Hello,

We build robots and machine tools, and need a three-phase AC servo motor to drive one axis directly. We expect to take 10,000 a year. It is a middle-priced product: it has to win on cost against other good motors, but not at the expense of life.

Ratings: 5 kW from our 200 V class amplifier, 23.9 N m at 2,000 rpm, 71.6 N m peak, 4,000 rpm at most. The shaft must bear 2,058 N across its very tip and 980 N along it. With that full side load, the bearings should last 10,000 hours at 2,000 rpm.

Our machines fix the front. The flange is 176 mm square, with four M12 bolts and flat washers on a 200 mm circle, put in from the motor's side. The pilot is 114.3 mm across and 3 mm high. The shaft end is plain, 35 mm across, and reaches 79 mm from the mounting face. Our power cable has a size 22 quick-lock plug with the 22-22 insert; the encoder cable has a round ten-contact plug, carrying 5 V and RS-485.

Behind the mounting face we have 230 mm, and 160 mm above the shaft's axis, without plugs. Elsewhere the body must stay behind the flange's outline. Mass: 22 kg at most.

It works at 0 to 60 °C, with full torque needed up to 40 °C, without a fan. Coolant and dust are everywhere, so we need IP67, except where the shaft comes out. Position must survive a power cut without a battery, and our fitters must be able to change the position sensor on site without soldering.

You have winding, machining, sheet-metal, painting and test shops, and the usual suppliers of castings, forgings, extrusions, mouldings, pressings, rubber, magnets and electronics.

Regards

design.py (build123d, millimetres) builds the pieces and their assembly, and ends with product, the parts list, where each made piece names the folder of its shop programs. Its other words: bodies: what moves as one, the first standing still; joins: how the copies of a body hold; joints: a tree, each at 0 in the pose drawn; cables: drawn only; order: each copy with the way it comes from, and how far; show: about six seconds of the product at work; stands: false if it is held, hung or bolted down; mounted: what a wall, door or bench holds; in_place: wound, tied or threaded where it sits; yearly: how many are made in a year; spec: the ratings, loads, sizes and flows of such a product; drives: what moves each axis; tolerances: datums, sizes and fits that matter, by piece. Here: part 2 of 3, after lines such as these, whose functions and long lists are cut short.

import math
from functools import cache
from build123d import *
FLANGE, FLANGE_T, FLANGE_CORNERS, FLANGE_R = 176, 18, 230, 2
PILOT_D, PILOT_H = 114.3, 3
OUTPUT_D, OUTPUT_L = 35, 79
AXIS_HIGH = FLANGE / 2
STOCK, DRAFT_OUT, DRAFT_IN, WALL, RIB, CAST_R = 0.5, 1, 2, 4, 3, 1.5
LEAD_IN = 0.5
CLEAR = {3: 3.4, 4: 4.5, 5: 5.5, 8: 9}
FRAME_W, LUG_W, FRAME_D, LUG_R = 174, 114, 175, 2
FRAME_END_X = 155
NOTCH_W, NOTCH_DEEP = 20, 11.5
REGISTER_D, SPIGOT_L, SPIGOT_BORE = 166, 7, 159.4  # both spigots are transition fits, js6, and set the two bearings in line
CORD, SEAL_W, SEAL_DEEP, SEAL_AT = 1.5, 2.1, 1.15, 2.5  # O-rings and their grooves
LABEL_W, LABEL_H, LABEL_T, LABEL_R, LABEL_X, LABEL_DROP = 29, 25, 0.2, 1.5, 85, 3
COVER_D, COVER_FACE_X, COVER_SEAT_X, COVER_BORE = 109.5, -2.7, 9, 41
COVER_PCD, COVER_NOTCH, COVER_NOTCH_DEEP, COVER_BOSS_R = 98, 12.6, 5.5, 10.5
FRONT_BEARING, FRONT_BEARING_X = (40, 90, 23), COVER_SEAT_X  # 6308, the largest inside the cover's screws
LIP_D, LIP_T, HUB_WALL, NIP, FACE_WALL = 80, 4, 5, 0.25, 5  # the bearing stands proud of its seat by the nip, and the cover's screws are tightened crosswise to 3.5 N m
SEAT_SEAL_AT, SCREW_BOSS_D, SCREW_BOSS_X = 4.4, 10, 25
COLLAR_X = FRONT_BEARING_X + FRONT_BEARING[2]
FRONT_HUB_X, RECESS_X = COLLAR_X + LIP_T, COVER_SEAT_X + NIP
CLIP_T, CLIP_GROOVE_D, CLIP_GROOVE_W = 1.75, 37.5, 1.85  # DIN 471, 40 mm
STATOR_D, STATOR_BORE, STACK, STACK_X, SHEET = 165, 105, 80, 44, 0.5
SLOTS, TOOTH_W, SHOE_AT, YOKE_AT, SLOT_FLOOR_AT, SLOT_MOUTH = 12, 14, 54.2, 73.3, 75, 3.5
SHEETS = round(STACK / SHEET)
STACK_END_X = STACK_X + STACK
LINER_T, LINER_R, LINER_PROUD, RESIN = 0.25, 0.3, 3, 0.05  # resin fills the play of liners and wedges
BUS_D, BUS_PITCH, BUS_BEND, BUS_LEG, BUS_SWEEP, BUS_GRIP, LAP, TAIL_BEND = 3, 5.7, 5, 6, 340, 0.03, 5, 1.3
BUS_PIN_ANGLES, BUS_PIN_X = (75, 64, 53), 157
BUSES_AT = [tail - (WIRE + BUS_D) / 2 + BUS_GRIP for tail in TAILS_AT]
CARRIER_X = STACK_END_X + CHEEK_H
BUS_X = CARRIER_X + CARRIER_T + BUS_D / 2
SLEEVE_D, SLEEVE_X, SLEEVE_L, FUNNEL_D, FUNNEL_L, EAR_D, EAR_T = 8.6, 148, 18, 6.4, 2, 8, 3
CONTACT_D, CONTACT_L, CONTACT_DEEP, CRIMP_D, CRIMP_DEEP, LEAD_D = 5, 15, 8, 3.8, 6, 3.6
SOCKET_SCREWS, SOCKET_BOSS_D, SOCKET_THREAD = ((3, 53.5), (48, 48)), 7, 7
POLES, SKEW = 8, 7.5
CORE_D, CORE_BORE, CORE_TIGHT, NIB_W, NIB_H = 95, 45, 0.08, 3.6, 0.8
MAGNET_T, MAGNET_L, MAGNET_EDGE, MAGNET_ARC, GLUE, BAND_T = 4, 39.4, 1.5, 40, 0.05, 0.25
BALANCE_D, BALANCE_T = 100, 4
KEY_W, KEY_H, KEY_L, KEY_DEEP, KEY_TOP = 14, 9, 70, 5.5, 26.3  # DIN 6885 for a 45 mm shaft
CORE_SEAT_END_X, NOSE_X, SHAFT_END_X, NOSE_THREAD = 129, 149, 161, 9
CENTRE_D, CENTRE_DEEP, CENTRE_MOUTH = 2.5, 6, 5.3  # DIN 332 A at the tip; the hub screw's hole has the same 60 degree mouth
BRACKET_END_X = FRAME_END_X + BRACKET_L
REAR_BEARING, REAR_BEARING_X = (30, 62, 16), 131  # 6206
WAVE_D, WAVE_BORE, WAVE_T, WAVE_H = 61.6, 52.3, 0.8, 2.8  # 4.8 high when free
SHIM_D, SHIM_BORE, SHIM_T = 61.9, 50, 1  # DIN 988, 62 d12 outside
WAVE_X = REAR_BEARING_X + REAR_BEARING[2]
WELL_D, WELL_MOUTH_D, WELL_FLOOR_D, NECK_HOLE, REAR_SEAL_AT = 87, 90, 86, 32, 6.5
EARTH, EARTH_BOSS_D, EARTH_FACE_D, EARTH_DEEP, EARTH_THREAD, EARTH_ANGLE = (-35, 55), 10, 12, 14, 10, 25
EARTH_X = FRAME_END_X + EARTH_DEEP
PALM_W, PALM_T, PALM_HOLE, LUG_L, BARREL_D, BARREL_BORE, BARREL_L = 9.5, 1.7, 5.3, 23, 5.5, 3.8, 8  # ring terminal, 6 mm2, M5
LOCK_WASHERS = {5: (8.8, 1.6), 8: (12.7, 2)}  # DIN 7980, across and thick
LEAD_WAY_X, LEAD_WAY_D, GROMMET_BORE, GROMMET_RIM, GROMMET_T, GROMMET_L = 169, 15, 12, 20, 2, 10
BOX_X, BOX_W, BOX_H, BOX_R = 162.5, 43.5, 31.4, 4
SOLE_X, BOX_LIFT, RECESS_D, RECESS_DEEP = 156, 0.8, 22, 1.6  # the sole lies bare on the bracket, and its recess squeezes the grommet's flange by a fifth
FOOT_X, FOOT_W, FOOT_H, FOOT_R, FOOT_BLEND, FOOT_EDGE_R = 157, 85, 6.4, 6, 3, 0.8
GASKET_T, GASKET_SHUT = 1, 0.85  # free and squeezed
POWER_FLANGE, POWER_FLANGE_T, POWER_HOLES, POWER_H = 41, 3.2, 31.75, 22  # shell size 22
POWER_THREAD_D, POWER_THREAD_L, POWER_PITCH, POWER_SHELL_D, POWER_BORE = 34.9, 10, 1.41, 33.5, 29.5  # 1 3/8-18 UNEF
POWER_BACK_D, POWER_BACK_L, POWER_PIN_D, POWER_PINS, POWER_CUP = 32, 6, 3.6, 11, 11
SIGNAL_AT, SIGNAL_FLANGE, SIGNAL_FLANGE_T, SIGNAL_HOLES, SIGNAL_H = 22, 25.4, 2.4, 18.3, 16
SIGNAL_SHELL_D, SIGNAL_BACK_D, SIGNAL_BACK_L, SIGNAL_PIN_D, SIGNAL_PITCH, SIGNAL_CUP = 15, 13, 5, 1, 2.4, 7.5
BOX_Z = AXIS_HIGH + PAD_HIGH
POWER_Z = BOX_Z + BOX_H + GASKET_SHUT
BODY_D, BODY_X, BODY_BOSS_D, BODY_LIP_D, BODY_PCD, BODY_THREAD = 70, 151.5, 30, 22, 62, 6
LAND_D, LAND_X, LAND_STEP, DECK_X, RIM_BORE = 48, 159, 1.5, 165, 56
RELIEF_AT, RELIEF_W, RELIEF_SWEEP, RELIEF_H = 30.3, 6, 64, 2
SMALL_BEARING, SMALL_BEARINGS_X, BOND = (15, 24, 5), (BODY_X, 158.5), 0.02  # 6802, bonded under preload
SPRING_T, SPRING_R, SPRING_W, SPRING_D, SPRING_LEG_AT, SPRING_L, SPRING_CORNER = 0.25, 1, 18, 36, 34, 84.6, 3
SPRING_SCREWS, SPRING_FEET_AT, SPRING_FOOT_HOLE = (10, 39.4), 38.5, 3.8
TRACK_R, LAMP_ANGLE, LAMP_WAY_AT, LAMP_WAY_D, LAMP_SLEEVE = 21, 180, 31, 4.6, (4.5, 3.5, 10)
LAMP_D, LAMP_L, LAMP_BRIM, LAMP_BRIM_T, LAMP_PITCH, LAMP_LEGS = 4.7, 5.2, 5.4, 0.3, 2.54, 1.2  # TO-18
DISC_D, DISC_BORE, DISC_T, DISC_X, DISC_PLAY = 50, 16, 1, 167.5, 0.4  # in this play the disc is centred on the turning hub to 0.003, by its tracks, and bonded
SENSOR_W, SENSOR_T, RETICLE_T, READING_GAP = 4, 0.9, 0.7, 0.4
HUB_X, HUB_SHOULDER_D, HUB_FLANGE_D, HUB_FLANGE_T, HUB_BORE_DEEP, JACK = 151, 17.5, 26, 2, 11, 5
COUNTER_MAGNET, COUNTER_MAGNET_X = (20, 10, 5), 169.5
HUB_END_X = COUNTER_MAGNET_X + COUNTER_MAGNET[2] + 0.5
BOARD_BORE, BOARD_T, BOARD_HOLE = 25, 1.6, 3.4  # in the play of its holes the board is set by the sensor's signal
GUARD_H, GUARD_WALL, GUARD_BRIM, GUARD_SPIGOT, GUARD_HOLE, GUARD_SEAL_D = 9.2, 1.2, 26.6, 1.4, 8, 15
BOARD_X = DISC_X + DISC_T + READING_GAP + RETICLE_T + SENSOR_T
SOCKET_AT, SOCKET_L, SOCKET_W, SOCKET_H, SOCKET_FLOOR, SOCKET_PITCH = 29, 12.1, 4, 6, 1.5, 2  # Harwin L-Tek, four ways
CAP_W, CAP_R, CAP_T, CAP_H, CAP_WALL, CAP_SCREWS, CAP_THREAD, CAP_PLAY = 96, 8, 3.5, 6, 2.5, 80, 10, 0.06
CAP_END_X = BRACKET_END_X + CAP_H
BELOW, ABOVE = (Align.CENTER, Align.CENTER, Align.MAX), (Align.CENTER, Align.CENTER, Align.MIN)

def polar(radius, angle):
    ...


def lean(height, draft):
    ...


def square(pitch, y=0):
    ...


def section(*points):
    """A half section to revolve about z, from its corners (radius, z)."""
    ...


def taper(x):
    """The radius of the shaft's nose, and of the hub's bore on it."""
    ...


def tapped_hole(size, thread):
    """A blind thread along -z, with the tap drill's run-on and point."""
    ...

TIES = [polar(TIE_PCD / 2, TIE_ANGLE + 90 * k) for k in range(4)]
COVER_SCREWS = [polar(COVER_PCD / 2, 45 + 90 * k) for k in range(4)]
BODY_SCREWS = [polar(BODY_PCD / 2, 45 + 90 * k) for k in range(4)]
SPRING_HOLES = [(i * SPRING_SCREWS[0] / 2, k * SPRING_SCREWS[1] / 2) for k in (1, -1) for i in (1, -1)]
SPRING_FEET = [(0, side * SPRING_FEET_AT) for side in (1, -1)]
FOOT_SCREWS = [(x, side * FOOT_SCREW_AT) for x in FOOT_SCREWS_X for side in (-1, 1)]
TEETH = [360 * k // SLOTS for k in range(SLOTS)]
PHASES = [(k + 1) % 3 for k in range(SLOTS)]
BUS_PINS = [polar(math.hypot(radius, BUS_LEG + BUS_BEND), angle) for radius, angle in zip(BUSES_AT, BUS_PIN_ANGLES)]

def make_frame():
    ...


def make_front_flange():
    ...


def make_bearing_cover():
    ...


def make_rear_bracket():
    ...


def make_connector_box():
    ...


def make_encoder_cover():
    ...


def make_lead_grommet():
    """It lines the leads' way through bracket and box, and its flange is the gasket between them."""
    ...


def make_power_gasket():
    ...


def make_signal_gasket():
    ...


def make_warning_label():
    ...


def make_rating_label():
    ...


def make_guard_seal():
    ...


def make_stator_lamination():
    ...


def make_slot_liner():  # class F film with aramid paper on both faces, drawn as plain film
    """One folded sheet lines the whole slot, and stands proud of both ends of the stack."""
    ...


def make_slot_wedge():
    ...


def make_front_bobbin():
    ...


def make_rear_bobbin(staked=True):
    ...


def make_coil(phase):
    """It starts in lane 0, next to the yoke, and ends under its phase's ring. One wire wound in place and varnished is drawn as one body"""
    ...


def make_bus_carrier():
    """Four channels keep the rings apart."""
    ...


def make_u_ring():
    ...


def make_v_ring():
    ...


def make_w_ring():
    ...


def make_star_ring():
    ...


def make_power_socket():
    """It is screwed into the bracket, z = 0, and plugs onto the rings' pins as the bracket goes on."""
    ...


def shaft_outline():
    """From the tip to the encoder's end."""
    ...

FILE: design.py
def make_shaft():
    with BuildPart() as shaft:
        tip, cone = -OUTPUT_L, lean((CENTRE_MOUTH - CENTRE_D) / 2, 60)
        centre = [(0, tip + CENTRE_DEEP + lean(CENTRE_D / 2, 31)), (CENTRE_D / 2, tip + CENTRE_DEEP), (CENTRE_D / 2, tip + cone), (CENTRE_MOUTH / 2, tip)]
        with BuildSketch(Plane.XZ) as half:
            Polygon(*centre, *shaft_outline(), (0, SHAFT_END_X), align=None)
            fillet([v for v in half.vertices() if (v.X, v.Y) == (OUTPUT_D / 2, -PILOT_H)], 1)
        revolve(axis=Axis.Z)
        with BuildSketch(Plane.YZ.offset(CORE_BORE / 2 - KEY_DEEP)):  # the core's keyway
            with Locations((0, STACK_X + STACK / 2)):
                SlotOverall(KEY_L, KEY_W, rotation=90)
        extrude(amount=KEY_H, mode=Mode.SUBTRACT)
        with Locations((0, 0, SHAFT_END_X)):
            add(tapped_hole(4, NOSE_THREAD), mode=Mode.SUBTRACT)
            Cone(CENTRE_D / 2, CENTRE_MOUTH / 2, cone, align=BELOW, mode=Mode.SUBTRACT)
    return shaft.part


def make_rotor_lamination():
    with BuildPart() as lamination:
        with BuildSketch():
            Circle(CORE_D / 2)
            with PolarLocations(CORE_D / 2, POLES, 180 / POLES + SKEW / 2):  # the nibs stand off the keyway, so that a sheet turned over gives the second row's offset
                Rectangle(2 * NIB_H, NIB_W)
            Circle(CORE_BORE / 2, mode=Mode.SUBTRACT)
            Rectangle(KEY_TOP, KEY_W + 0.04, align=(Align.MIN, Align.CENTER), mode=Mode.SUBTRACT)
        extrude(amount=SHEET)
    return lamination.part


def make_balance_ring():
    with BuildPart() as ring:
        bore, c = CORE_BORE / 2, LEAD_IN
        revolve(section((bore + c, 0), (BALANCE_D / 2, 0), (BALANCE_D / 2, BALANCE_T), (bore, BALANCE_T), (bore, c)), Axis.Z)
    return ring.part


def make_magnet():
    seat, half = CORE_D / 2 + GLUE, MAGNET_ARC / 2
    with BuildPart() as magnet:
        with BuildSketch():
            with BuildLine():
                ThreePointArc(polar(seat, -half), (seat, 0), polar(seat, half))
                x, y = polar(seat, half)
                ThreePointArc((x + MAGNET_EDGE, -y), (CORE_D / 2 + MAGNET_T, 0), (x + MAGNET_EDGE, y))
                Line((x, y), (x + MAGNET_EDGE, y))
                Line((x, -y), (x + MAGNET_EDGE, -y))
            make_face()
        extrude(amount=MAGNET_L)
    return magnet.part


def ring(outside, inside, height):
    with BuildPart() as part:
        with BuildSketch():
            Circle(outside / 2)
            Circle(inside / 2, mode=Mode.SUBTRACT)
        extrude(amount=height)
    return part.part


def make_rotor_band():
    return ring(CORE_D + 2 * (MAGNET_T + BAND_T), CORE_D + 2 * MAGNET_T, STACK - 1)


# ---------------------------------------------------------------- encoder

def hub_outline():
    """From its mouth: journal, shoulder, the disc's flange and seat, the magnet's seat."""
    shoulder, disc, magnet, end = SMALL_BEARINGS_X[1] + SMALL_BEARING[2] - HUB_X, DISC_X - HUB_X, COUNTER_MAGNET_X - HUB_X, HUB_END_X - HUB_X
    journal, seat, nose = (SMALL_BEARING[0] - BOND) / 2, (DISC_BORE - DISC_PLAY) / 2, (COUNTER_MAGNET[1] - 0.2) / 2
    return [(journal - 0.3, 0), (journal, 0.3), (journal, shoulder), (HUB_SHOULDER_D / 2, shoulder), (HUB_SHOULDER_D / 2, disc - HUB_FLANGE_T), (HUB_FLANGE_D / 2, disc - HUB_FLANGE_T),
            (HUB_FLANGE_D / 2, disc), (seat, disc), (seat, magnet - 0.3), (seat - 0.3, magnet), (nose, magnet), (nose, end - 0.3), (nose - 0.3, end)]


def hub_bore():
    return [(taper(HUB_X) + 0.3, 0), (taper(HUB_X + 0.3), 0.3), (taper(HUB_X + HUB_BORE_DEEP), HUB_BORE_DEEP)]


def make_encoder_hub():
    """The M4 screw draws it onto the taper, through an M5 thread by which it is jacked off."""
    with BuildPart() as hub:
        revolve(section(*hub_outline(), (JACK / 2, HUB_END_X - HUB_X), (JACK / 2, HUB_BORE_DEEP), *reversed(hub_bore())), Axis.Z)
    return hub.part


def body_outside():
    """From the boss's end to the rim that carries the board."""
    boss, rim, land = BODY_BOSS_D / 2, BODY_D / 2, LAND_X - BODY_X
    return [(boss - LEAD_IN, 0), (boss, LEAD_IN), (boss, land), (LAND_D / 2, land), (LAND_D / 2, land + LAND_STEP), (rim - LEAD_IN, land + LAND_STEP),
            (rim, land + LAND_STEP + LEAD_IN), (rim, BOARD_X - BODY_X)]


def body_inside():
    """From the rim to the boss's end: the disc's room, and two bearing seats with a lip between them."""
    seat, lip, deck, upper = (SMALL_BEARING[1] + BOND) / 2, BODY_LIP_D / 2, DECK_X - BODY_X, SMALL_BEARINGS_X[1] - BODY_X
    return [(RIM_BORE / 2, BOARD_X - BODY_X), (RIM_BORE / 2, deck), (seat + 0.3, deck), (seat, deck - 0.3), (seat, upper), (lip, upper),
            (lip, SMALL_BEARING[2]), (seat, SMALL_BEARING[2]), (seat, 0.3), (seat + 0.3, 0)]


def make_encoder_body():
    top = BOARD_X - BODY_X
    with BuildPart() as body:
        revolve(section(*body_outside(), *body_inside()), Axis.Z)
        with BuildSketch(Plane.XY.offset(top)):  # between the screws the rim stands clear of the board's pins and vias
            for angle in range(0, 360, 90):
                SlotArc(CenterArc((0, 0), RELIEF_AT, angle - RELIEF_SWEEP / 2, RELIEF_SWEEP, mode=Mode.PRIVATE), RELIEF_W)
        extrude(amount=-RELIEF_H, mode=Mode.SUBTRACT)
        with Locations(*[(x, y, top) for x, y in BODY_SCREWS]):
            add(tapped_hole(3, BODY_THREAD), mode=Mode.SUBTRACT)
        with Locations(*SPRING_HOLES):
            Hole(3 / 2)  # M3
        for radius, size in ((TRACK_R, LAMP_D + 2 * GLUE), (LAMP_WAY_AT, LAMP_WAY_D)):
            with Locations(polar(radius, LAMP_ANGLE)):
                Hole(size / 2)
    return body.part


def spring_plan(length, feet):
    """The spring plate seen along the axis, or its flat blank."""
    with BuildSketch(mode=Mode.PRIVATE) as plan:
        RectangleRounded(SPRING_W, length, SPRING_CORNER)
        Circle(SPRING_D / 2)
        fillet([v for v in plan.vertices() if abs(v.X) > 1 and 1 < abs(v.Y) < SPRING_D / 2], SPRING_CORNER)
        Circle(BODY_BOSS_D / 2 + 0.2, mode=Mode.SUBTRACT)
        with Locations(*SPRING_HOLES):
            Circle(CLEAR[3] / 2, mode=Mode.SUBTRACT)
        with GridLocations(0, 2 * feet, 1, 2):
            Circle(SPRING_FOOT_HOLE / 2, mode=Mode.SUBTRACT)
    return plan.sketch


def make_spring_plate():
    """Two cranked wings hold the encoder's body against turning, and let it follow the shaft along and across."""
    drop, inner, outer, tip = FRAME_END_X - LAND_X, SPRING_LEG_AT - SPRING_T / 2, SPRING_LEG_AT + SPRING_T / 2, SPRING_L / 2
    with BuildPart() as plate:
        with BuildSketch(Plane.YZ) as side:
            half = [(outer, 0), (outer, drop + SPRING_T), (tip, drop + SPRING_T), (tip, drop), (inner, drop), (inner, -SPRING_T)]
            Polygon(*half, *[(-y, z) for y, z in reversed(half)], align=None)
            for radius, corners in ((SPRING_R + SPRING_T, (half[0], half[4])), (SPRING_R, (half[1], half[5]))):
                fillet([v for v in side.vertices() if any(math.dist((abs(v.X), v.Y), corner) < 0.01 for corner in corners)], radius)
        extrude(amount=SPRING_D, both=True)
        extrude(spring_plan(SPRING_L, SPRING_FEET_AT), amount=drop, mode=Mode.INTERSECT)
    return plate.part


def make_encoder_board():
    with BuildPart() as board:
        with BuildSketch():
            Circle(BODY_D / 2)
            Circle(BOARD_BORE / 2, mode=Mode.SUBTRACT)
            with Locations(*BODY_SCREWS):
                Circle(BOARD_HOLE / 2, mode=Mode.SUBTRACT)
        extrude(amount=BOARD_T)
    return board.part


def make_hub_guard():
    """A cap in the board's bore: it keeps the encoder's leads off the turning hub, and dust off the disc. The hub's screw goes in through its roof."""
    outside, brim, slope = BOARD_BORE / 2 - 0.1, GUARD_BRIM / 2, lean(1, DRAFT_OUT)
    inside, roof = outside - GUARD_WALL + 0.1, GUARD_H - GUARD_WALL
    with BuildPart() as guard:
        with BuildSketch(Plane.XZ) as half:
            Polygon((inside, -GUARD_SPIGOT), (outside - 0.3, -GUARD_SPIGOT), (outside, 0.3 - GUARD_SPIGOT), (outside, 0), (brim, 0), (brim, 1), (outside, 1),
                    (outside - slope * GUARD_H, GUARD_H), (GUARD_HOLE / 2, GUARD_H), (GUARD_HOLE / 2, roof), (inside - slope * GUARD_H, roof), align=None)
            for level, radius in ((GUARD_H, 2), (roof, 2 - GUARD_WALL)):
                fillet([v for v in half.vertices() if abs(v.Y - level) < 0.01 and v.X > inside - 0.5], radius)
        revolve(axis=Axis.Z)
    return guard.part


def make_code_disc():
    return ring(DISC_D, DISC_BORE, DISC_T)


def make_counter_magnet():
    with BuildPart() as magnet:
        add(ring(*COUNTER_MAGNET))
        chamfer(magnet.edges().filter_by(GeomType.CIRCLE), 0.3)
    return magnet.part


def make_encoder_lamp():
    """A point source behind a lens, which sends parallel light through the disc."""
    with BuildPart() as lamp:
        Cylinder(LAMP_D / 2, LAMP_L, align=ABOVE)
        fillet(lamp.edges().group_by(Axis.Z)[-1], 1)
        Cylinder(LAMP_BRIM / 2, LAMP_BRIM_T, align=BELOW)
        with GridLocations(LAMP_PITCH, 0, 2, 1):
            Cylinder(0.45 / 2, LAMP_BRIM_T + LAMP_LEGS, align=BELOW)
    return lamp.part


def tile(thick):
    with BuildPart() as part:
        Box(SENSOR_W, SENSOR_W, thick, align=BELOW)
    return part.part


def make_board_socket():
    with BuildPart() as socket:
        Box(SOCKET_L, SOCKET_W, SOCKET_H, align=ABOVE)
        with Locations((0, 0, SOCKET_FLOOR)):
            Box(SOCKET_L - 1, SOCKET_W - 1, SOCKET_H, align=ABOVE, mode=Mode.SUBTRACT)
        with Locations((0, SOCKET_W / 2, 2.5)):  # the slot that keys the plug
            Box(5, 2, SOCKET_H, align=ABOVE, mode=Mode.SUBTRACT)
    return socket.part


def make_lead_plug():
    with BuildPart() as plug:
        Box(SOCKET_L - 0.96, SOCKET_W - 0.96, SOCKET_H, align=ABOVE)  # 0.04 tight for its two detents
        with Locations((0, SOCKET_W / 2 - 0.5, 1.2)):
            Box(4.8, 1, SOCKET_H - 1.2, align=ABOVE)
    return plug.part


# ---------------------------------------------------------------- bought parts

def bearing_ring(sizes, outer):
    """A sealed ball bearing as two rings; the row of balls and the seals go with the outer one"""
    bore, rim, wide = sizes[0] / 2, sizes[1] / 2, sizes[2]
    land, lip, ball = bore + 0.3 * (rim - bore), rim - 0.26 * (rim - bore), 0.3 * (rim - bore)
    with BuildPart() as part:
        with BuildSketch(Plane.XZ) as half:
            if outer:
                Polygon((rim, 0), (rim, wide), (lip, wide), (lip, wide - 0.6), (land + 0.1, wide - 0.6), (land + 0.1, 0.6), (lip, 0.6), (lip, 0), align=None)
            else:
                Polygon((bore, 0), (land, 0), (land, wide), (bore, wide), align=None)
            fillet(half.vertices().group_by(Axis.X)[-1 if outer else 0], wide / 16)
            with Locations(((bore + rim) / 2, wide / 2)):
                Circle(ball - 0.03 * outer, mode=Mode.ADD if outer else Mode.SUBTRACT)
        revolve(axis=Axis.Z)
    return part.part


def cap_screw(size, length):
    head, key = {3: (5.5, 2.5), 4: (7, 3), 5: (8.5, 4), 8: (13, 6)}[size]
    c = size / 10
    with BuildPart() as screw:
        revolve(section((0, size), (head / 2 - c, size), (head / 2, size - c), (head / 2, 0), (size / 2, 0), (size / 2, c - length), (size / 2 - c, -length), (0, -length)), Axis.Z)
        with BuildSketch(Plane.XY.offset(size)):
            RegularPolygon(key / 2, 6, major_radius=False)
        extrude(amount=-0.55 * size, mode=Mode.SUBTRACT)
    return screw.part


def round_head_screw(size, length):
    """ISO 7045 in M3, with a cross recess; ISO 7380 in M4, with a hexagon socket."""
    head, high, rim = {3: (5.6, 2.4, 1), 4: (7.6, 2.2, 0.4)}[size]
    with BuildPart() as screw:
        with BuildSketch(Plane.XZ):
            with BuildLine():
                Polyline((size * 0.45, high), (0, high), (0, -length), (size * 0.4, -length), (size / 2, size / 10 - length), (size / 2, 0), (head / 2, 0), (head / 2, rim))
                RadiusArc((head / 2, rim), (size * 0.45, high), -size)
            make_face()
        revolve(axis=Axis.Z)
        with BuildSketch(Plane.XY.offset(high)):
            if size == 4:
                RegularPolygon(2.5 / 2, 6, major_radius=False)
            else:
                Rectangle(2.6, 0.6)
                Rectangle(0.6, 2.6)
        extrude(amount=-1.4, mode=Mode.SUBTRACT)
    return screw.part


def lock_washer(size):
    across, thick = LOCK_WASHERS[size]
    with BuildPart() as washer:
        add(ring(across, size + 0.1, thick))
        with Locations(Location((across / 2, 0, thick / 2), (30, 0, 0))):
            Box(size, 0.4, size, mode=Mode.SUBTRACT)
    return washer.part


def o_ring(register, way=-1):
    """In the middle of its groove, which squeezes it by 23 percent: inside a register, or outside a bearing."""
    with BuildPart() as seal:
        Torus((register + way * SEAL_DEEP) / 2, CORD / 2)
    return seal.part


def make_wave_washer():
    wave = (WAVE_H - WAVE_T) / 2
    rims = [Edge.make_spline([(*polar(d / 2, a), wave + wave * math.cos(math.radians(3 * a))) for a in range(0, 360, 10)], periodic=True) for d in (WAVE_BORE, WAVE_D)]
    with BuildPart() as washer:
        extrude(Face.make_surface_from_curves(*rims), amount=WAVE_T, dir=(0, 0, 1))
    return washer.part


def make_circlip():
    inner, back, lug, across = CLIP_GROOVE_D / 2, 4.4, 6, 5.3
    with BuildPart() as clip:
        with BuildSketch() as flat:
            with Locations((0, 0.2 * back)):
                Circle(inner + 0.8 * back)
            with Locations((-across, -0.6 * inner), (across, -0.6 * inner)):
                Rectangle(5, inner + lug, align=(Align.CENTER, Align.MAX))
            Circle(inner + lug, mode=Mode.INTERSECT)
            Circle(inner, mode=Mode.SUBTRACT)
            Rectangle(5.6, inner + 2 * lug, align=(Align.CENTER, Align.MAX), mode=Mode.SUBTRACT)
            fillet(flat.vertices(), 0.15 * back)
            with Locations((-across, -21.6), (across, -21.6)):
                Circle(2.5 / 2, mode=Mode.SUBTRACT)
        extrude(amount=CLIP_T)
    return clip.part


def make_socket_contact():  # its sprung louvre band is drawn as a bore 0.04 tight
    rim, pin, crimp = CONTACT_D / 2, (BUS_D - 0.04) / 2, CRIMP_D / 2
    with BuildPart() as part:
        revolve(section((pin + 0.2, 0), (rim - 0.2, 0), (rim, 0.2), (rim, CONTACT_L), (crimp, CONTACT_L), (crimp, CONTACT_L - CRIMP_DEEP), (0, CONTACT_L - CRIMP_DEEP),
                        (0, CONTACT_DEEP), (pin, CONTACT_DEEP), (pin, 0.5)), Axis.Z)
    return part.part


def make_key():
    with BuildPart() as key:
        with BuildSketch(Plane.YZ):
            SlotOverall(KEY_L, KEY_W, rotation=90)
        extrude(amount=KEY_H)
    return key.part


def make_earth_terminal():
    end = LUG_L - PALM_W / 2
    with BuildPart() as lug:
        with BuildSketch():
            Circle(PALM_W / 2)
            with Locations((PALM_W / 4, 0)):
                Rectangle(PALM_W / 2 + 0.2, PALM_W)
            Circle(PALM_HOLE / 2, mode=Mode.SUBTRACT)
        extrude(amount=PALM_T)
        with BuildSketch(Plane.YZ.offset(PALM_W / 2)):  # the flat palm opens into the tube
            with Locations((0, PALM_T / 2)):
                RectangleRounded(PALM_W, PALM_T, 0.2 * PALM_T)
        with BuildSketch(Plane.YZ.offset(end - BARREL_L)):
            with Locations((0, BARREL_D / 2)):
                RectangleRounded(BARREL_D, BARREL_D, BARREL_D / 2 - 0.02)
        loft()
        with BuildSketch(Plane.YZ.offset(end - BARREL_L)):
            with Locations((0, BARREL_D / 2)):
                Circle(BARREL_D / 2)
        extrude(amount=BARREL_L)
        with BuildSketch(Plane.YZ.offset(end)):
            with Locations((0, BARREL_D / 2)):
                Circle(BARREL_BORE / 2)
        extrude(amount=-BARREL_L, mode=Mode.SUBTRACT)
        with Locations((end - BARREL_L + 1.3, 0, BARREL_D)):
            Cylinder(0.8, BARREL_D, mode=Mode.SUBTRACT)  # to see that the wire is home
    return lug.part


def receptacle_flange(width, holes, thick):
    with BuildPart(mode=Mode.PRIVATE) as flange:
        with BuildSketch():
            RectangleRounded(width, width, 3)
            with Locations(*square(holes)):
                Circle(CLEAR[3] / 2, mode=Mode.SUBTRACT)
        extrude(amount=thick)
    return flange.part


POWER_CONTACTS = square(POWER_PINS)
SIGNAL_CONTACTS = [((k - (count - 1) / 2) * SIGNAL_PITCH, row * SIGNAL_PITCH) for row, count in ((1, 3), (0, 4), (-1, 3)) for k in range(count)]


def make_power_receptacle():
    crest, shell, end = POWER_THREAD_D / 2, POWER_SHELL_D / 2, POWER_FLANGE_T + POWER_THREAD_L
    thread = [(crest - 0.7 * (k % 2 == 0), POWER_FLANGE_T + k * POWER_PITCH / 2) for k in range(14)]
    with BuildPart() as receptacle:
        add(receptacle_flange(POWER_FLANGE, POWER_HOLES, POWER_FLANGE_T))
        revolve(section((0, -POWER_BACK_L), (POWER_BACK_D / 2, -POWER_BACK_L), (POWER_BACK_D / 2, 0), *thread, (shell, end), (shell, POWER_H - 0.5), (shell - 0.5, POWER_H),
                        (POWER_BORE / 2, POWER_H), (POWER_BORE / 2, 6), (0, 6)), Axis.Z)
        with BuildPart(mode=Mode.PRIVATE) as ramp:  # one of the three ramps of the quick lock
            with BuildLine() as rise:
                Helix(pitch=24, height=6, radius=shell, center=(0, 0, end + 2.5))
            with BuildSketch(Plane.XZ):
                with Locations((shell, end + 2.5)):
                    Rectangle(2, 3)
            sweep(path=rise.line, is_frenet=True)
        with PolarLocations(0, 3, 235):
            add(ramp.part, mode=Mode.SUBTRACT)
        with Locations((0, -POWER_BORE / 2, 6)):  # the key of insert 22-22 (MIL-DTL-5015); clockwise from it lie A (U), B (V), C (W) and D (earth)
            Box(3, 2.4, POWER_H - 8, align=ABOVE)
        with Locations(*POWER_CONTACTS):
            Hole(POWER_PIN_D / 2)
    return receptacle.part


def contact(pin, above, cup, below, seat):
    """A pin with a solder cup; its collar lies against the back of the insert."""
    with BuildPart() as part:
        with BuildSketch(Plane.XZ) as half:
            Polygon((0, above), (pin / 2, above), (pin / 2, -seat), (cup / 2, -seat), (cup / 2, -below), (cup * 0.4, -below), (cup * 0.4, -seat - 0.6), (0, -seat - 0.6), align=None)
            fillet(half.vertices().group_by(Axis.Y)[-1].sort_by(Axis.X)[-1], pin * 0.4)
        revolve(axis=Axis.Z)
    return part.part


def make_signal_receptacle():
    shell = SIGNAL_SHELL_D / 2
    with BuildPart() as receptacle:
        add(receptacle_flange(SIGNAL_FLANGE, SIGNAL_HOLES, SIGNAL_FLANGE_T))
        revolve(section((0, -SIGNAL_BACK_L), (SIGNAL_BACK_D / 2, -SIGNAL_BACK_L), (SIGNAL_BACK_D / 2, 0), (shell, 0), (shell, 8), (shell - 0.7, 8), (shell - 0.7, 10), (shell, 10.7),
                        (shell, SIGNAL_H - 0.5), (shell - 0.5, SIGNAL_H), (shell - 1.5, SIGNAL_H), (shell - 1.5, 6), (0, 6)), Axis.Z)
        with Locations((0, shell - 1.5, 6)):
            Box(1.5, 1.6, SIGNAL_H - 7, align=ABOVE)
        with Locations(*SIGNAL_CONTACTS):
            Hole(SIGNAL_PIN_D / 2)
    return receptacle.part


# ---------------------------------------------------------------- assembly

MOTOR = Location(Plane(origin=(0, 0, AXIS_HIGH), x_dir=(0, 1, 0), z_dir=(1, 0, 0)))
OVER = Rot(180, 0, 0)


def at(x, place=(0, 0), angle=0):
    """The place x behind the mounting face, across the axis at place, turned about it by angle."""
    return MOTOR * Pos(*place, x) * Rot(0, 0, angle)


def point(x, place=(0, 0)):
    return [x, place[0], AXIS_HIGH + place[1]]


ROWS = [(STACK_X + GLUE, SKEW / 2), (STACK_END_X - GLUE - MAGNET_L, -SKEW / 2)]
BUS_ANGLES = [angle + math.degrees(math.atan2(BUS_LEG + BUS_BEND, radius)) for radius, angle in zip(BUSES_AT, BUS_PIN_ANGLES)]
SEAL_MIDDLE = SEAL_AT + SEAL_W / 2
SIGNAL_X = CAP_END_X + GASKET_SHUT
SQUEEZE = (GASKET_T - GASKET_SHUT) / 2
GROMMET_Z = BOX_Z + RECESS_DEEP / 2

if __name__ == "__main__":
    stator_sheet, rotor_sheet, magnet, balance_ring = make_stator_lamination(), make_rotor_lamination(), make_magnet(), make_balance_ring()
    liner, wedge, socket_contact, (u_coil, v_coil, w_coil) = make_slot_liner(), make_slot_wedge(), make_socket_contact(), map(make_coil, range(3))
    small_inner, small_outer = bearing_ring(SMALL_BEARING, False), bearing_ring(SMALL_BEARING, True)
    spring_washer, frame_seal, foot_washer = lock_washer(8), o_ring(REGISTER_D), ring(12, 4.3, 1)
    front_tie, rear_tie, cover_screw = cap_screw(8, 25), cap_screw(8, 50), cap_screw(5, 16)
    button_screw, pan_screw, short_screw = round_head_screw(4, 12), round_head_screw(3, 8), round_head_screw(3, 6)
    power_contact, signal_contact = contact(POWER_PIN_D, 18, 6, POWER_CUP, POWER_BACK_L), contact(SIGNAL_PIN_D, 12, 1.6, SIGNAL_CUP, SIGNAL_BACK_L)
    assembly = Compound(children=[
        at(0) * make_front_flange(),  # Front flange-1
        at(COVER_SEAT_X) * make_bearing_cover(),  # Bearing cover-1
        *[at(COVER_FACE_X + COVER_NOTCH_DEEP, p) * OVER * cover_screw for p in COVER_SCREWS],  # Bearing cover screw, thread lock
        at(FLANGE_T) * make_frame(),  # Frame-1
        at(FRAME_END_X) * make_rear_bracket(),  # Rear bracket-1
        *[at(x) * frame_seal for x in (FLANGE_T + SEAL_MIDDLE, FRAME_END_X - SEAL_MIDDLE)],  # Frame O-ring
        *[at(x, p) * spring_washer for x in (NOTCH_DEEP - 2, BRACKET_END_X) for p in TIES],  # Spring washer
        *[at(NOTCH_DEEP - 2, p) * OVER * front_tie for p in TIES],  # Flange screw
        *[at(BRACKET_END_X + 2, p) * rear_tie for p in TIES],  # Bracket screw
        Pos(LABEL_X, -FRAME_W / 2, AXIS_HIGH - LABEL_DROP) * Rot(90, 0, 0) * make_warning_label(),  # Warning label-1
        Pos(LABEL_X, FRAME_W / 2, AXIS_HIGH) * Rot(-90, 0, 0) * make_rating_label(),  # Rating label-1
        *[at(STACK_X + k * SHEET) * stator_sheet for k in range(SHEETS)],  # Stator lamination
        *[at(STACK_X - LINER_PROUD, angle=a + 180 / SLOTS) * liner for a in TEETH],  # Slot liner
        at(STACK_X) * OVER * make_front_bobbin(),  # Front bobbin-1
        at(STACK_END_X) * make_rear_bobbin(),  # Rear bobbin-1
        *[at(STACK_X + STACK / 2, angle=a) * u_coil for a, phase in zip(TEETH, PHASES) if phase == 0],  # Coil U
        *[at(STACK_X + STACK / 2, angle=a) * v_coil for a, phase in zip(TEETH, PHASES) if phase == 1],  # Coil V
        *[at(STACK_X + STACK / 2, angle=a) * w_coil for a, phase in zip(TEETH, PHASES) if phase == 2],  # Coil W
        *[at(STACK_X - LINER_PROUD, angle=a + 180 / SLOTS) * wedge for a in TEETH],  # Slot wedge
        at(CARRIER_X) * make_bus_carrier(),  # Bus carrier-1
        at(BUS_X, angle=BUS_ANGLES[0]) * make_u_ring(),  # Bus ring U-1
        at(BUS_X, angle=BUS_ANGLES[1]) * make_v_ring(),  # Bus ring V-1
        at(BUS_X, angle=BUS_ANGLES[2]) * make_w_ring(),  # Bus ring W-1
        at(BUS_X, angle=-3) * make_star_ring(),  # Star ring-1
        at(FRAME_END_X) * make_power_socket(),  # Power socket-1
        *[at(SLEEVE_X + FUNNEL_L, p) * socket_contact for p in BUS_PINS],  # Socket contact
        *[at(FRAME_END_X - EAR_T, p) * OVER * pan_screw for p in SOCKET_SCREWS],  # Socket screw, thread lock
        at(0) * make_shaft(),  # Shaft-1

        at(STACK_X + STACK / 2, (CORE_BORE / 2 - KEY_DEEP, 0)) * make_key(),  # Core key-1
        *[at(x) * balance_ring for x in (STACK_X - BALANCE_T, STACK_END_X)],  # Balance ring
        *[at(STACK_X + k * SHEET) * rotor_sheet for k in range(SHEETS // 2)],  # Rotor lamination
        *[at(STACK_X + (k + 1) * SHEET) * OVER * rotor_sheet for k in range(SHEETS // 2, SHEETS)],  # Rotor lamination
        *[at(x, angle=skew + k * 360 / POLES) * magnet for x, skew in ROWS for k in range(POLES)],  # Magnet
        at(STACK_X + 0.5) * make_rotor_band(),  # Rotor band-1
        at(FRONT_BEARING_X) * bearing_ring(FRONT_BEARING, False),  # Front bearing inner ring-1
        at(FRONT_BEARING_X) * bearing_ring(FRONT_BEARING, True),  # Front bearing outer ring-1
        at(COLLAR_X - SEAT_SEAL_AT - SEAL_W / 2) * o_ring(FRONT_BEARING[1], 1),  # Front bearing O-ring-1
        at(FRONT_BEARING_X - CLIP_T) * make_circlip(),  # Circlip-1
        at(REAR_BEARING_X) * bearing_ring(REAR_BEARING, False),  # Rear bearing inner ring-1
        at(REAR_BEARING_X) * bearing_ring(REAR_BEARING, True),  # Rear bearing outer ring-1
        at(REAR_BEARING_X + REAR_SEAL_AT + SEAL_W / 2) * o_ring(REAR_BEARING[1], 1),  # Rear bearing O-ring-1
        at(WAVE_X) * make_wave_washer(),  # Wave washer-1
        at(WAVE_X + WAVE_H) * ring(SHIM_D, SHIM_BORE, SHIM_T),  # Shim ring-1
        at(EARTH_X, EARTH, EARTH_ANGLE) * OVER * make_earth_terminal(),  # Earth terminal-1
        at(EARTH_X - PALM_T, EARTH) * OVER * lock_washer(5),  # Earth spring washer-1
        at(EARTH_X - PALM_T - LOCK_WASHERS[5][1], EARTH) * OVER * cap_screw(5, 12),  # Earth screw-1
        Pos(BOX_X, 0, BOX_Z) * make_connector_box(),  # Connector box-1
        Pos(LEAD_WAY_X, 0, GROMMET_Z) * make_lead_grommet(),  # Lead grommet-1
        *[Pos(x, y, BOX_Z + FOOT_H) * foot_washer for x, y in FOOT_SCREWS[:2]],  # Foot washer
        *[Pos(x, y, BOX_Z + FOOT_H + (k < 2)) * button_screw for k, (x, y) in enumerate(FOOT_SCREWS)],  # Cover screw, thread lock
        Pos(BOX_X, 0, BOX_Z + BOX_H - SQUEEZE) * make_power_gasket(),  # Power gasket-1
        Pos(BOX_X, 0, POWER_Z) * make_power_receptacle(),  # Power receptacle-1
        *[Pos(BOX_X + x, y, POWER_Z) * power_contact for x, y in POWER_CONTACTS],  # Power contact
        *[Pos(BOX_X + x, y, POWER_Z + POWER_FLANGE_T) * pan_screw for x, y in square(POWER_HOLES)],  # Receptacle screw, thread lock
        at(BODY_X) * make_encoder_body(),  # Encoder body-1
        *[at(x) * small_inner for x in SMALL_BEARINGS_X],  # Encoder bearing inner ring
        *[at(x) * small_outer for x in SMALL_BEARINGS_X],  # Encoder bearing outer ring
        at(LAND_X) * make_spring_plate(),  # Spring plate-1
        *[at(LAND_X - SPRING_T, p) * OVER * short_screw for p in SPRING_HOLES],  # Encoder screw, thread lock
        at(LAND_X, polar(TRACK_R, LAMP_ANGLE), 90) * make_encoder_lamp(),  # Encoder lamp-1
        at(LAND_X + LAND_STEP - 1, polar(LAMP_WAY_AT, LAMP_ANGLE)) * ring(*LAMP_SLEEVE),  # Lamp wire sleeve-1
        at(HUB_X) * make_encoder_hub(),  # Encoder hub-1
        at(DISC_X) * make_code_disc(),  # Code disc-1
        at(COUNTER_MAGNET_X) * make_counter_magnet(),  # Counter magnet-1
        at(HUB_END_X) * cap_screw(4, 20),  # Hub screw, thread lock-1
        at(BOARD_X) * make_encoder_board(),  # Encoder board-1
        at(BOARD_X, polar(TRACK_R, LAMP_ANGLE)) * tile(SENSOR_T),  # Optical sensor-1
        at(BOARD_X - SENSOR_T, polar(TRACK_R, LAMP_ANGLE)) * tile(RETICLE_T),  # Reticle-1
        *[at(BOARD_X + BOARD_T, p) * short_screw for p in BODY_SCREWS],  # Encoder screw, thread lock
        *[at(FRAME_END_X + SPRING_T, p) * short_screw for p in SPRING_FEET],  # Encoder screw, thread lock
        at(BOARD_X + BOARD_T) * make_hub_guard(),  # Hub guard-1
        at(BOARD_X + BOARD_T + GUARD_H) * make_guard_seal(),  # Guard seal-1
        at(BOARD_X + BOARD_T, (0, -SOCKET_AT)) * make_board_socket(),  # Board socket-1
        at(BOARD_X + BOARD_T + SOCKET_FLOOR, (0, -SOCKET_AT)) * make_lead_plug(),  # Lead plug-1
        at(BRACKET_END_X) * make_encoder_cover(),  # Encoder cover-1
        at(BRACKET_END_X - SEAL_MIDDLE) * o_ring(WELL_MOUTH_D),  # Cover O-ring-1
        *[at(BRACKET_END_X + CAP_T, p) * button_screw for p in square(CAP_SCREWS)],  # Cover screw, thread lock
        at(CAP_END_X - SQUEEZE, (0, SIGNAL_AT)) * make_signal_gasket(),  # Signal gasket-1
        at(SIGNAL_X, (0, SIGNAL_AT)) * make_signal_receptacle(),  # Signal receptacle-1
        *[at(SIGNAL_X, (x, SIGNAL_AT + y)) * signal_contact for x, y in SIGNAL_CONTACTS],  # Signal contact
        *[at(SIGNAL_X + SIGNAL_FLANGE_T, p) * pan_screw for p in square(SIGNAL_HOLES, SIGNAL_AT)],  # Receptacle screw, thread lock
    ])


def copies(name, count, first=1):
    return [f"{name}-{k}" for k in range(first, first + count)]


def made(folder, material, finish, **more):
    return {"folder": folder, "material": material, "finish": finish, **more}


def bought(name, material, finish, **more):
    return {"bought": name, "material": material, "finish": finish, **more}


def put(names, way, travel):
    return {"put": [names] if isinstance(names, str) else names, "from": way, "travel": travel}


def wire(d, colour, *points):
    return {"d": d, "finish": colour + " plastic", "through": [["housing", *p] for p in points]}


FORE, AFT, UP, DOWN = [-1, 0, 0], [1, 0, 0], [0, 0, 1], [0, 0, -1]
STATOR_SHEETS, ROTOR_SHEETS, MAGNETS = copies("Stator lamination", SHEETS), copies("Rotor lamination", SHEETS), copies("Magnet", 2 * POLES)
LINERS, WEDGES, BOBBINS = copies("Slot liner", SLOTS), copies("Slot wedge", SLOTS), ["Front bobbin-1", "Rear bobbin-1"]
COILS = [f"Coil {'UVW'[phase]}-{k // 3 + 1}" for k, phase in enumerate(PHASES)]
BUSES, CONTACTS, RINGS = [f"Bus ring {phase}-1" for phase in "UVW"], copies("Socket contact", 3), copies("Balance ring", 2)
SMALL_INNERS, SMALL_OUTERS = copies("Encoder bearing inner ring", 2), copies("Encoder bearing outer ring", 2)
ROTOR_PACKS = ROTOR_SHEETS[:SHEETS // 2], ROTOR_SHEETS[SHEETS // 2:]
BEARING_6308, BEARING_6206 = "sealed ball bearing 6308-2RS C3, 40 x 90 x 23, 150 C", "sealed ball bearing 6206-2RZ C3, 30 x 62 x 16, 150 C"
BEARING_6802 = "sealed ball bearing 6802-2RZ P5, 15 x 24 x 5, 150 C"
WINDING_WIRE = "enamelled copper wire 1.18, class 200, 72 turns, 16.6 m"
POWER_UNIT = "power receptacle, shell size 22, quick lock, 4 contacts, 46 A 500 V, IP67"
SIGNAL_UNIT = "encoder receptacle, round, quick lock, 10 contacts, 3 A, IP67"
PLUG_X = BOARD_X + BOARD_T + SOCKET_FLOOR + SOCKET_H
CONTACT_END_X, LAMP_END_X = SLEEVE_X + FUNNEL_L + CONTACT_L, LAND_X - LAMP_BRIM_T - LAMP_LEGS
LUG_END = polar(LUG_L - PALM_W / 2, EARTH_ANGLE)


def into_box(fore, side):
    """The last stretch of a power lead: up through the bracket's top into the cup of its contact."""
    through = [([LEAD_WAY_X + fore * 2, side * 2, GROMMET_Z - drop], UP) for drop in (GROMMET_L, 0)]
    return *through, ([BOX_X + fore * POWER_PINS / 2, side * POWER_PINS / 2, POWER_Z - POWER_CUP], UP)


def crimp(phase):
    return point(CONTACT_END_X, BUS_PINS[phase]), AFT


product = {
    "name": "AC servo motor, 5 kW, 176 mm flange",
    "yearly": 10000,
    "pieces": {
        "Front flange": made("front_flange", "aluminium A380", "aluminium"),
        "Bearing cover": made("bearing_cover", "aluminium A380", "cast aluminium"),
        "Frame": made("frame", "aluminium 6063-T6", "black paint"),
        "Rear bracket": made("rear_bracket", "aluminium A380", "black paint"),
        "Connector box": made("connector_box", "aluminium A380", "black paint"),
        "Encoder cover": made("encoder_cover", "aluminium A380", "black paint"),
        "Lead grommet": made("lead_grommet", "rubber FKM", "black rubber"),
        "Power gasket": made("power_gasket", "rubber FKM", "black rubber"),
        "Signal gasket": made("signal_gasket", "rubber FKM", "black rubber"),
        "Warning label": made("warning_label", "PET", "white plastic"),
        "Rating label": made("rating_label", "PET", "white plastic"),
        "Stator lamination": made("stator_lamination", "electrical steel M400-50A", "steel"),
        "Slot liner": made("slot_liner", "PET", "#efe9d8 plastic", flexible=True),
        "Slot wedge": made("slot_wedge", "PPS-GF40", "#e3d5ae plastic"),
        "Front bobbin": made("front_bobbin", "PPS-GF40", "#e3d5ae plastic"),
        "Rear bobbin": made("rear_bobbin", "PPS-GF40", "#e3d5ae plastic", set=True),
        "Bus carrier": made("bus_carrier", "PPS-GF40", "black plastic"),
        "Bus ring U": made("u_ring", "copper", "silver"),
        "Bus ring V": made("v_ring", "copper", "silver"),
        "Bus ring W": made("w_ring", "copper", "silver"),
        "Star ring": made("star_ring", "copper", "copper"),
        "Power socket": made("power_socket", "PPS-GF40", "black plastic"),
        "Shaft": made("shaft", "steel C45", "bright steel"),
        "Rotor lamination": made("rotor_lamination", "electrical steel M400-50A", "steel"),
        "Balance ring": made("balance_ring", "stainless steel 304", "stainless steel"),
        "Encoder hub": made("encoder_hub", "stainless steel 303", "stainless steel"),
        "Encoder body": made("encoder_body", "aluminium 6061-T6", "aluminium"),
        "Spring plate": made("spring_plate", "stainless spring steel 301", "stainless steel"),
        "Guard seal": made("guard_seal", "PET", "white plastic"),
        "Hub guard": made("hub_guard", "PPS-GF40", "black plastic"),
        "Encoder board": made("encoder_board", "FR4", "green plastic"),
        **{f"Coil {phase}": bought(WINDING_WIRE, "copper", "copper", grams=163) for phase in "UVW"},
        "Magnet": bought("arc magnet NdFeB N45UH, 39.4 x 32.5 x 4, 180 C", "neodymium magnet", "nickel", grams=30.6),
        "Rotor band": bought("aramid banding tape with epoxy, 0.25 thick", "aramid", "#d8c873 plastic", grams=9),
        "Core key": bought("parallel key DIN6885 A 14 x 9 x 70", "steel C45", "steel", grams=66),
        "Front bearing inner ring": bought(BEARING_6308, "bearing steel 100Cr6", "steel", grams=180),
        "Front bearing outer ring": bought(BEARING_6308, "bearing steel 100Cr6", "steel", grams=455),
        "Rear bearing inner ring": bought(BEARING_6206, "bearing steel 100Cr6", "steel", grams=60),
        "Rear bearing outer ring": bought(BEARING_6206, "bearing steel 100Cr6", "steel", grams=140),
        "Encoder bearing inner ring": bought(BEARING_6802, "bearing steel 100Cr6", "steel", grams=2.5),
        "Encoder bearing outer ring": bought(BEARING_6802, "bearing steel 100Cr6", "steel", grams=4.5),
        "Circlip": bought("shaft circlip DIN 471 40 x 1.75, groove 37.5 x 1.85", "spring steel", "blackened spring steel", grams=6, flexible=True),
        "Wave washer": bought("wave spring washer for bearing 6206, 61.6 x 52.3 x 0.8, 200 N", "spring steel", "bright steel", grams=5.2),
        "Shim ring": bought("shim ring 50 x 62 x 1, steel, DIN 988", "steel", "bright steel", grams=8),
        "Frame O-ring": {"bought": "ORING 163x1.5", "material": "rubber FKM", "finish": "black rubber"},
        "Cover O-ring": {"bought": "ORING 87x1.5", "material": "rubber FKM", "finish": "black rubber"},
        "Front bearing O-ring": {"bought": "ORING 90x1.5", "material": "rubber FKM", "finish": "black rubber"},
        "Rear bearing O-ring": {"bought": "ORING 62x1.5", "material": "rubber FKM", "finish": "black rubber"},
        "Flange screw": {"bought": "ISO4762 M8x25", "finish": "zinc steel"},
        "Bracket screw": {"bought": "ISO4762 M8x50", "finish": "zinc steel"},
        "Bearing cover screw, thread lock": {"bought": "ISO4762 M5x16", "finish": "zinc steel"},
        "Earth screw": {"bought": "ISO4762 M5x12", "finish": "zinc steel"},
        "Hub screw, thread lock": {"bought": "ISO4762 M4x20", "finish": "zinc steel"},
        "Encoder screw, thread lock": {"bought": "ISO7045 M3x6", "finish": "zinc steel"},
        "Socket screw, thread lock": {"bought": "ISO7045 M3x8", "finish": "zinc steel"},
        "Cover screw, thread lock": {"bought": "ISO7380 M4x12", "finish": "zinc steel"},
        "Receptacle screw, thread lock": {"bought": "ISO7045 M3x8", "finish": "zinc steel"},
        "Spring washer": bought("spring lock washer M8, DIN 7980, square section, 8.1 x 12.7 x 2", "spring steel", "zinc steel", grams=1.2),
        "Earth spring washer": bought("spring lock washer M5, DIN 7980, square section, 5.1 x 8.8 x 1.6", "spring steel", "zinc steel", grams=0.4),
        "Foot washer": bought("large or penny washer ISO7093 M4, 12 x 1, zinc steel", "steel", "zinc steel", grams=0.8),
        "Earth terminal": bought("bare ring terminal 6 mm2, M5", "copper, tinned", "tin", grams=2.2),
        "Socket contact": bought("socket contact for a 3 mm pin, louvre band, crimp for 6 mm2, 50 A, 150 C", "brass", "silver", grams=1.4),
        "Power receptacle": bought(POWER_UNIT, "aluminium alloy shell, PPS insert", "black paint", grams=45),
        "Power contact": bought(POWER_UNIT, "brass", "silver", grams=3),
        "Signal receptacle": bought(SIGNAL_UNIT, "zinc alloy shell, PPS insert", "nickel", grams=16),
        "Signal contact": bought(SIGNAL_UNIT, "brass", "gold"),
        "Code disc": bought("glass code disc for absolute encoders, 50 x 16 x 1, chrome tracks", "glass", "clear", grams=4.4),
        "Counter magnet": bought("ring magnet 20 x 10 x 5, magnetised across, neodymium SH, 150 C", "neodymium magnet", "nickel", grams=8.8),
        "Encoder lamp": bought("infrared point-source LED with collimating lens, TO-18, 850 nm, 20 mA, 125 C", "steel can, glass lens", "gold", grams=0.3),
        "Lamp wire sleeve": bought("silicone sleeving 3.5 x 4.5, 10 long, 180 C", "silicone", "white rubber", grams=0.1),
        "Optical sensor": bought("photodiode array for absolute encoders, QFN 4 x 4 with a window, 3.3 V, 125 C", "epoxy, glass", "black plastic", grams=0.05),
        "Reticle": bought("glass reticle for the code disc, 4 x 4 x 0.7, chrome grating", "glass", "clear", grams=0.03),
        "Board socket": bought("board socket Harwin Datamate L-Tek, 4 ways, 3 A, 125 C", "PPS", "black plastic", grams=0.4),
        "Lead plug": bought("keyed plug Harwin Datamate L-Tek, 4 ways, 3 A, 125 C", "PPS", "black plastic", grams=0.4),
    },
    "bodies": {
        "housing": ["Frame-1"],
        "rotor": ["Shaft-1", "Core key-1", *RINGS, *ROTOR_SHEETS, *MAGNETS, "Rotor band-1", "Front bearing inner ring-1", "Rear bearing inner ring-1",
                  "Circlip-1", "Encoder hub-1", *SMALL_INNERS, "Code disc-1", "Counter magnet-1", "Hub screw, thread lock-1"],
    },
    "joins": [
        *[[a, b, "weld"] for a, b in zip(STATOR_SHEETS, STATOR_SHEETS[1:])],  # four laser seams along the stack
        *[[sheet, "Frame-1", "press"] for sheet in STATOR_SHEETS],  # the frame is shrunk on
        *[[coil, bobbin, "linked"] for bobbin in BOBBINS for coil in COILS],  # wound on them
        # The wound stator is impregnated with class F resin, which bonds its insulation.
        *[[liner, STATOR_SHEETS[SHEETS // 2], "glue"] for liner in LINERS],  # each to all the sheets
        *[[wedge, liner, "glue"] for wedge, liner in zip(WEDGES, LINERS)],
        [BOBBINS[0], STATOR_SHEETS[0], "glue"], [BOBBINS[1], STATOR_SHEETS[-1], "glue"], [BOBBINS[1], "Bus carrier-1", "stake"],
        *[[coil, bus, "solder"] for coil, phase in zip(COILS, PHASES) for bus in (BUSES[phase], "Star ring-1")],  # each stripped end is resistance-brazed with silver alloy
        *[[contact, "Power socket-1", "glue"] for contact in CONTACTS],
        *[[a, b, "weld"] for pack in ROTOR_PACKS for a, b in zip(pack, pack[1:])],  # laser seams along four nibs make two packs
        *[[part, "Shaft-1", "press"] for part in [*ROTOR_SHEETS, *RINGS, "Front bearing inner ring-1", "Rear bearing inner ring-1"]],  # all shrunk on; the key drives the core
        *[[magnet, ROTOR_SHEETS[SHEETS // 4 + k // POLES * SHEETS // 2], "glue"] for k, magnet in enumerate(MAGNETS)],  # each to all the sheets of its row
        *[[RINGS[k // POLES], magnet, "glue"] for k, magnet in enumerate(MAGNETS)],
        *[["Rotor band-1", magnet, "glue"] for magnet in MAGNETS],
        ["Circlip-1", "Shaft-1", "snap"], ["Code disc-1", "Encoder hub-1", "glue"], ["Counter magnet-1", "Encoder hub-1", "glue"], ["Encoder lamp-1", "Encoder body-1", "glue"],
        ["Lamp wire sleeve-1", "Encoder body-1", "glue"],
        *[[part, "Encoder hub-1", "glue"] for part in SMALL_INNERS], *[[part, "Encoder body-1", "glue"] for part in SMALL_OUTERS],
        ["Board socket-1", "Encoder board-1", "solder"], ["Optical sensor-1", "Encoder board-1", "solder"], ["Reticle-1", "Optical sensor-1", "glue"],
        ["Hub guard-1", "Encoder board-1", "glue"], ["Guard seal-1", "Hub guard-1", "glue"],
        ["Lead plug-1", "Board socket-1", "press"],  # a friction lock that a hand pulls out
        ["Warning label-1", "Frame-1", "glue"], ["Rating label-1", "Frame-1", "glue"],
    ],
    "joints": [{"name": "shaft", "type": "hinge", "on": "housing", "moves": "rotor", "at": point(0), "axis": AFT}],
    "drives": [{"joint": "shaft", "by": ["Coil U-1", "Magnet-1"], "rated": 23.9, "peak": 71.6, "speed": 24000, "brake": False}],  # all twelve coils and sixteen magnets
    "order": [
        {"put": ["Frame-1"]},
        {"group": "stator", "steps": [
            {"put": STATOR_SHEETS[:1]}, *[put(sheet, AFT, 5) for sheet in STATOR_SHEETS[1:]],
            put(LINERS, AFT, 85), put(BOBBINS[0], FORE, 10), put(BOBBINS[1], AFT, 10), {"put": COILS, "in_place": "wound"}, put(WEDGES, AFT, 105),
            put("Bus carrier-1", AFT, 10), put([*BUSES, "Star ring-1"], AFT, 10)]},
        put("@stator", FORE, 140),
        *[{"group": f"rotor pack {k + 1}", "steps": [{"put": pack[:1]}, *[put(sheet, AFT, 5) for sheet in pack[1:]]]} for k, pack in enumerate(ROTOR_PACKS)],
        {"group": "rotor", "steps": [
            {"put": ["Shaft-1"]}, put("Balance ring-1", AFT, 130), put("Core key-1", [0, 1, 0], 15), put("@rotor pack 1", AFT, 125), put("@rotor pack 2", AFT, 85), put("Balance ring-2", AFT, 45),
            *[put(MAGNETS[row * POLES + k], [0, *polar(1, skew + k * 360 / POLES)], 15) for row, (_, skew) in enumerate(ROWS) for k in range(POLES)],
            {"put": ["Rotor band-1"], "in_place": "wound"},
            put(["Rear bearing inner ring-1", "Rear bearing outer ring-1"], AFT, 40)]},
        {"group": "front end", "steps": [
            {"put": ["Front flange-1"]}, put("Frame O-ring-1", AFT, 20), put("Front bearing O-ring-1", FORE, 30), put(["Front bearing inner ring-1", "Front bearing outer ring-1"], FORE, 40),
            put("@rotor", AFT, 120), put("Circlip-1", FORE, 95), put("Bearing cover-1", FORE, 90), put(copies("Bearing cover screw, thread lock", 4), FORE, 25)]},
        put("@front end", FORE, 150), put(copies("Spring washer", 4), FORE, 15), put(copies("Flange screw", 4), FORE, 40),
        {"group": "rear end", "steps": [
            {"put": ["Rear bracket-1"]}, put("Rear bearing O-ring-1", FORE, 15), put("Shim ring-1", FORE, 25), put("Wave washer-1", FORE, 25), put("Frame O-ring-2", FORE, 30),
            put("Lead grommet-1", UP, 15), put("Connector box-1", UP, 10), put(copies("Foot washer", 2), UP, 10), put(copies("Cover screw, thread lock", 4), UP, 20),
            put("Power gasket-1", UP, 10), put(["Power receptacle-1", *copies("Power contact", 4)], UP, 20), put(copies("Receptacle screw, thread lock", 4), UP, 25),
            put("Earth terminal-1", FORE, 30), put("Earth spring washer-1", FORE, 30), put("Earth screw-1", FORE, 35),
            {"group": "power socket", "steps": [{"put": ["Power socket-1"]}, put(CONTACTS, AFT, 20)]},
            put("@power socket", FORE, 40), put(copies("Socket screw, thread lock", 2), FORE, 35)]},
        put("@rear end", AFT, 40), put(copies("Spring washer", 4, 5), AFT, 10), put(copies("Bracket screw", 4), AFT, 55),
        {"group": "encoder board", "steps": [
            {"put": ["Encoder board-1"]}, put("Optical sensor-1", FORE, 5), put("Reticle-1", FORE, 5), put("Board socket-1", AFT, 10), put("Hub guard-1", AFT, 10)]},
        {"group": "encoder", "steps": [
            {"put": ["Encoder body-1"]}, put([SMALL_INNERS[0], SMALL_OUTERS[0]], FORE, 10), put([SMALL_INNERS[1], SMALL_OUTERS[1]], AFT, 15), put("Encoder lamp-1", FORE, 15),
            put("Lamp wire sleeve-1", FORE, 20), put("Spring plate-1", FORE, 12), put(copies("Encoder screw, thread lock", 4), FORE, 15), put("Encoder hub-1", AFT, 25), put("Code disc-1", AFT, 15), put("Counter magnet-1", AFT, 10),
            put("@encoder board", AFT, 15), put(copies("Encoder screw, thread lock", 4, 5), AFT, 20)]},
        put("@encoder", AFT, 40), put("Hub screw, thread lock-1", AFT, 35), put(copies("Encoder screw, thread lock", 2, 9), AFT, 40), put("Guard seal-1", AFT, 10), put("Lead plug-1", AFT, 15),
        {"group": "encoder cover", "steps": [
            {"put": ["Encoder cover-1"]}, put("Cover O-ring-1", FORE, 15), put("Signal gasket-1", AFT, 10),
            put(["Signal receptacle-1", *copies("Signal contact", 10)], AFT, 15), put(copies("Receptacle screw, thread lock", 4, 5), AFT, 25)]},
        put("@encoder cover", AFT, 15), put(copies("Cover screw, thread lock", 4, 5), AFT, 20),
        put("Warning label-1", [0, -1, 0], 10), put("Rating label-1", [0, 1, 0], 10),
    ],
    "show": [{"move": {"shaft": 90}, "seconds": 0.8}, {"move": {"shaft": -180}, "seconds": 1.2}, {"move": {"shaft": 1080}, "seconds": 2.5}, {"move": {"shaft": 0}, "seconds": 1.5}],
    # Power: 200 V three-phase from the servo amplifier, 27 A rated and 90 A peak, by the power receptacle and three 5.5 mm2 leads to the power socket.
    # The socket plugs onto three bus rings of 7 mm2; each feeds four coils in parallel, and all twelve meet on the star ring.
    # The amplifier and its breaker give the protection against overload and short circuit; above 3,000 rpm it weakens the field.
    # Earth: the receptacle's fourth contact, by a 5.5 mm2 lead to a screw of its own in the rear bracket; frame, flange and box lie on bare faces.
    # The receptacle comes with its four leads on, and these are laid while the bracket lies open on the bench.
    # Encoder: 5 V 0.2 A and one RS-485 pair from the amplifier, by the signal receptacle and a keyed plug to the encoder board, which feeds the lamp with 18 mA.
    "cables": [
        wire(LEAD_D, "red", crimp(0), (point(174, (6, 62)), [0, -0.6, 0.8]), *into_box(-1, -1)),
        wire(LEAD_D, "white", crimp(1), (point(174, (17, 61)), [0, -0.85, 0.5]), *into_box(-1, 1)),
        wire(LEAD_D, "black", crimp(2), (point(177, (27, 60)), [0, -0.9, 0.4]), *into_box(1, 1)),
        wire(LEAD_D, "green", (point(EARTH_X - BARREL_D / 2, (EARTH[0] + LUG_END[0], EARTH[1] + LUG_END[1])), [0, *polar(1, EARTH_ANGLE)]), *into_box(1, -1)),
        *[wire(1, colour, (point(SIGNAL_X - SIGNAL_CUP, (k * SIGNAL_PITCH, SIGNAL_AT)), FORE), (point(PLUG_X - 0.5, (k * SIGNAL_PITCH, SIGNAL_AT - 4.2)), DOWN),
               (point(BOARD_X + BOARD_T + GUARD_H + 2, (k * SIGNAL_PITCH, 8)), DOWN), (point(PLUG_X + 5.5, (k * SOCKET_PITCH, 5.5 - SOCKET_AT)), DOWN), (point(PLUG_X, (k * SOCKET_PITCH, -SOCKET_AT)), FORE))
          for k, colour in zip((-1.5, -0.5, 0.5, 1.5), ("red", "black", "blue", "white"))],
        *[wire(0.7, colour, (point(LAMP_END_X, (-TRACK_R, side * LAMP_PITCH / 2)), FORE), (point(LAMP_END_X, (-LAMP_WAY_AT, side * LAMP_PITCH / 2)), AFT),
               (point(BOARD_X, (-LAMP_WAY_AT, side * LAMP_PITCH / 2)), AFT)) for side, colour in ((1, "red"), (-1, "black"))],
    ],
    "tolerances": {
        "Front flange": {"general": "ISO 2768-mK", "datums": [[0, 70, 0], [0, PILOT_D / 2, -1]], "features": [
            {"at": [0, PILOT_D / 2, -1], "size": [-0.025, 0]}, {"at": [0, 0, FRONT_BEARING_X + 5], "d": FRONT_BEARING[1], "size": "H6", "position": 0.03, "ra": 0.8},
            *[{"at": [0, REGISTER_D / 2, FLANGE_T + land], "size": "js6", "position": 0.04} for land in (1, SPIGOT_L - 1)], {"at": [0, COVER_D / 2, 2], "size": "H8"},
            {"at": [0, REGISTER_D / 2 - SEAL_DEEP, FLANGE_T + SEAL_MIDDLE], "size": "h8"}, {"at": [0, FRONT_BEARING[1] / 2 + SEAL_DEEP, COLLAR_X - SEAT_SEAL_AT - 1], "size": "H9"},
            {"at": [0, 50, RECESS_X], "place": 0.03}, {"at": [0, LIP_D / 2 + 2, COLLAR_X], "place": 0.03}, {"at": [0, 85, FLANGE_T], "place": 0.05}]},
        "Bearing cover": {"general": "ISO 2768-mK", "datums": [[0, 45, 0], [0, (COVER_D - 0.1) / 2, -2]], "features": [{"at": [0, (COVER_D - 0.1) / 2, -2], "size": "h8"}]},
        "Frame": {"general": "ISO 2768-mK", "datums": [[0, 85, 0], [0, REGISTER_D / 2, 4]], "features": [
            {"at": [0, REGISTER_D / 2, 4], "size": "H6"}, {"at": [0, STATOR_D / 2, STACK_X], "size": "H6", "position": 0.04},
            {"at": [0, REGISTER_D / 2, FRAME_END_X - FLANGE_T - 4], "size": "H7", "position": 0.06}, {"at": [0, 85, FRAME_END_X - FLANGE_T], "place": 0.05}]},
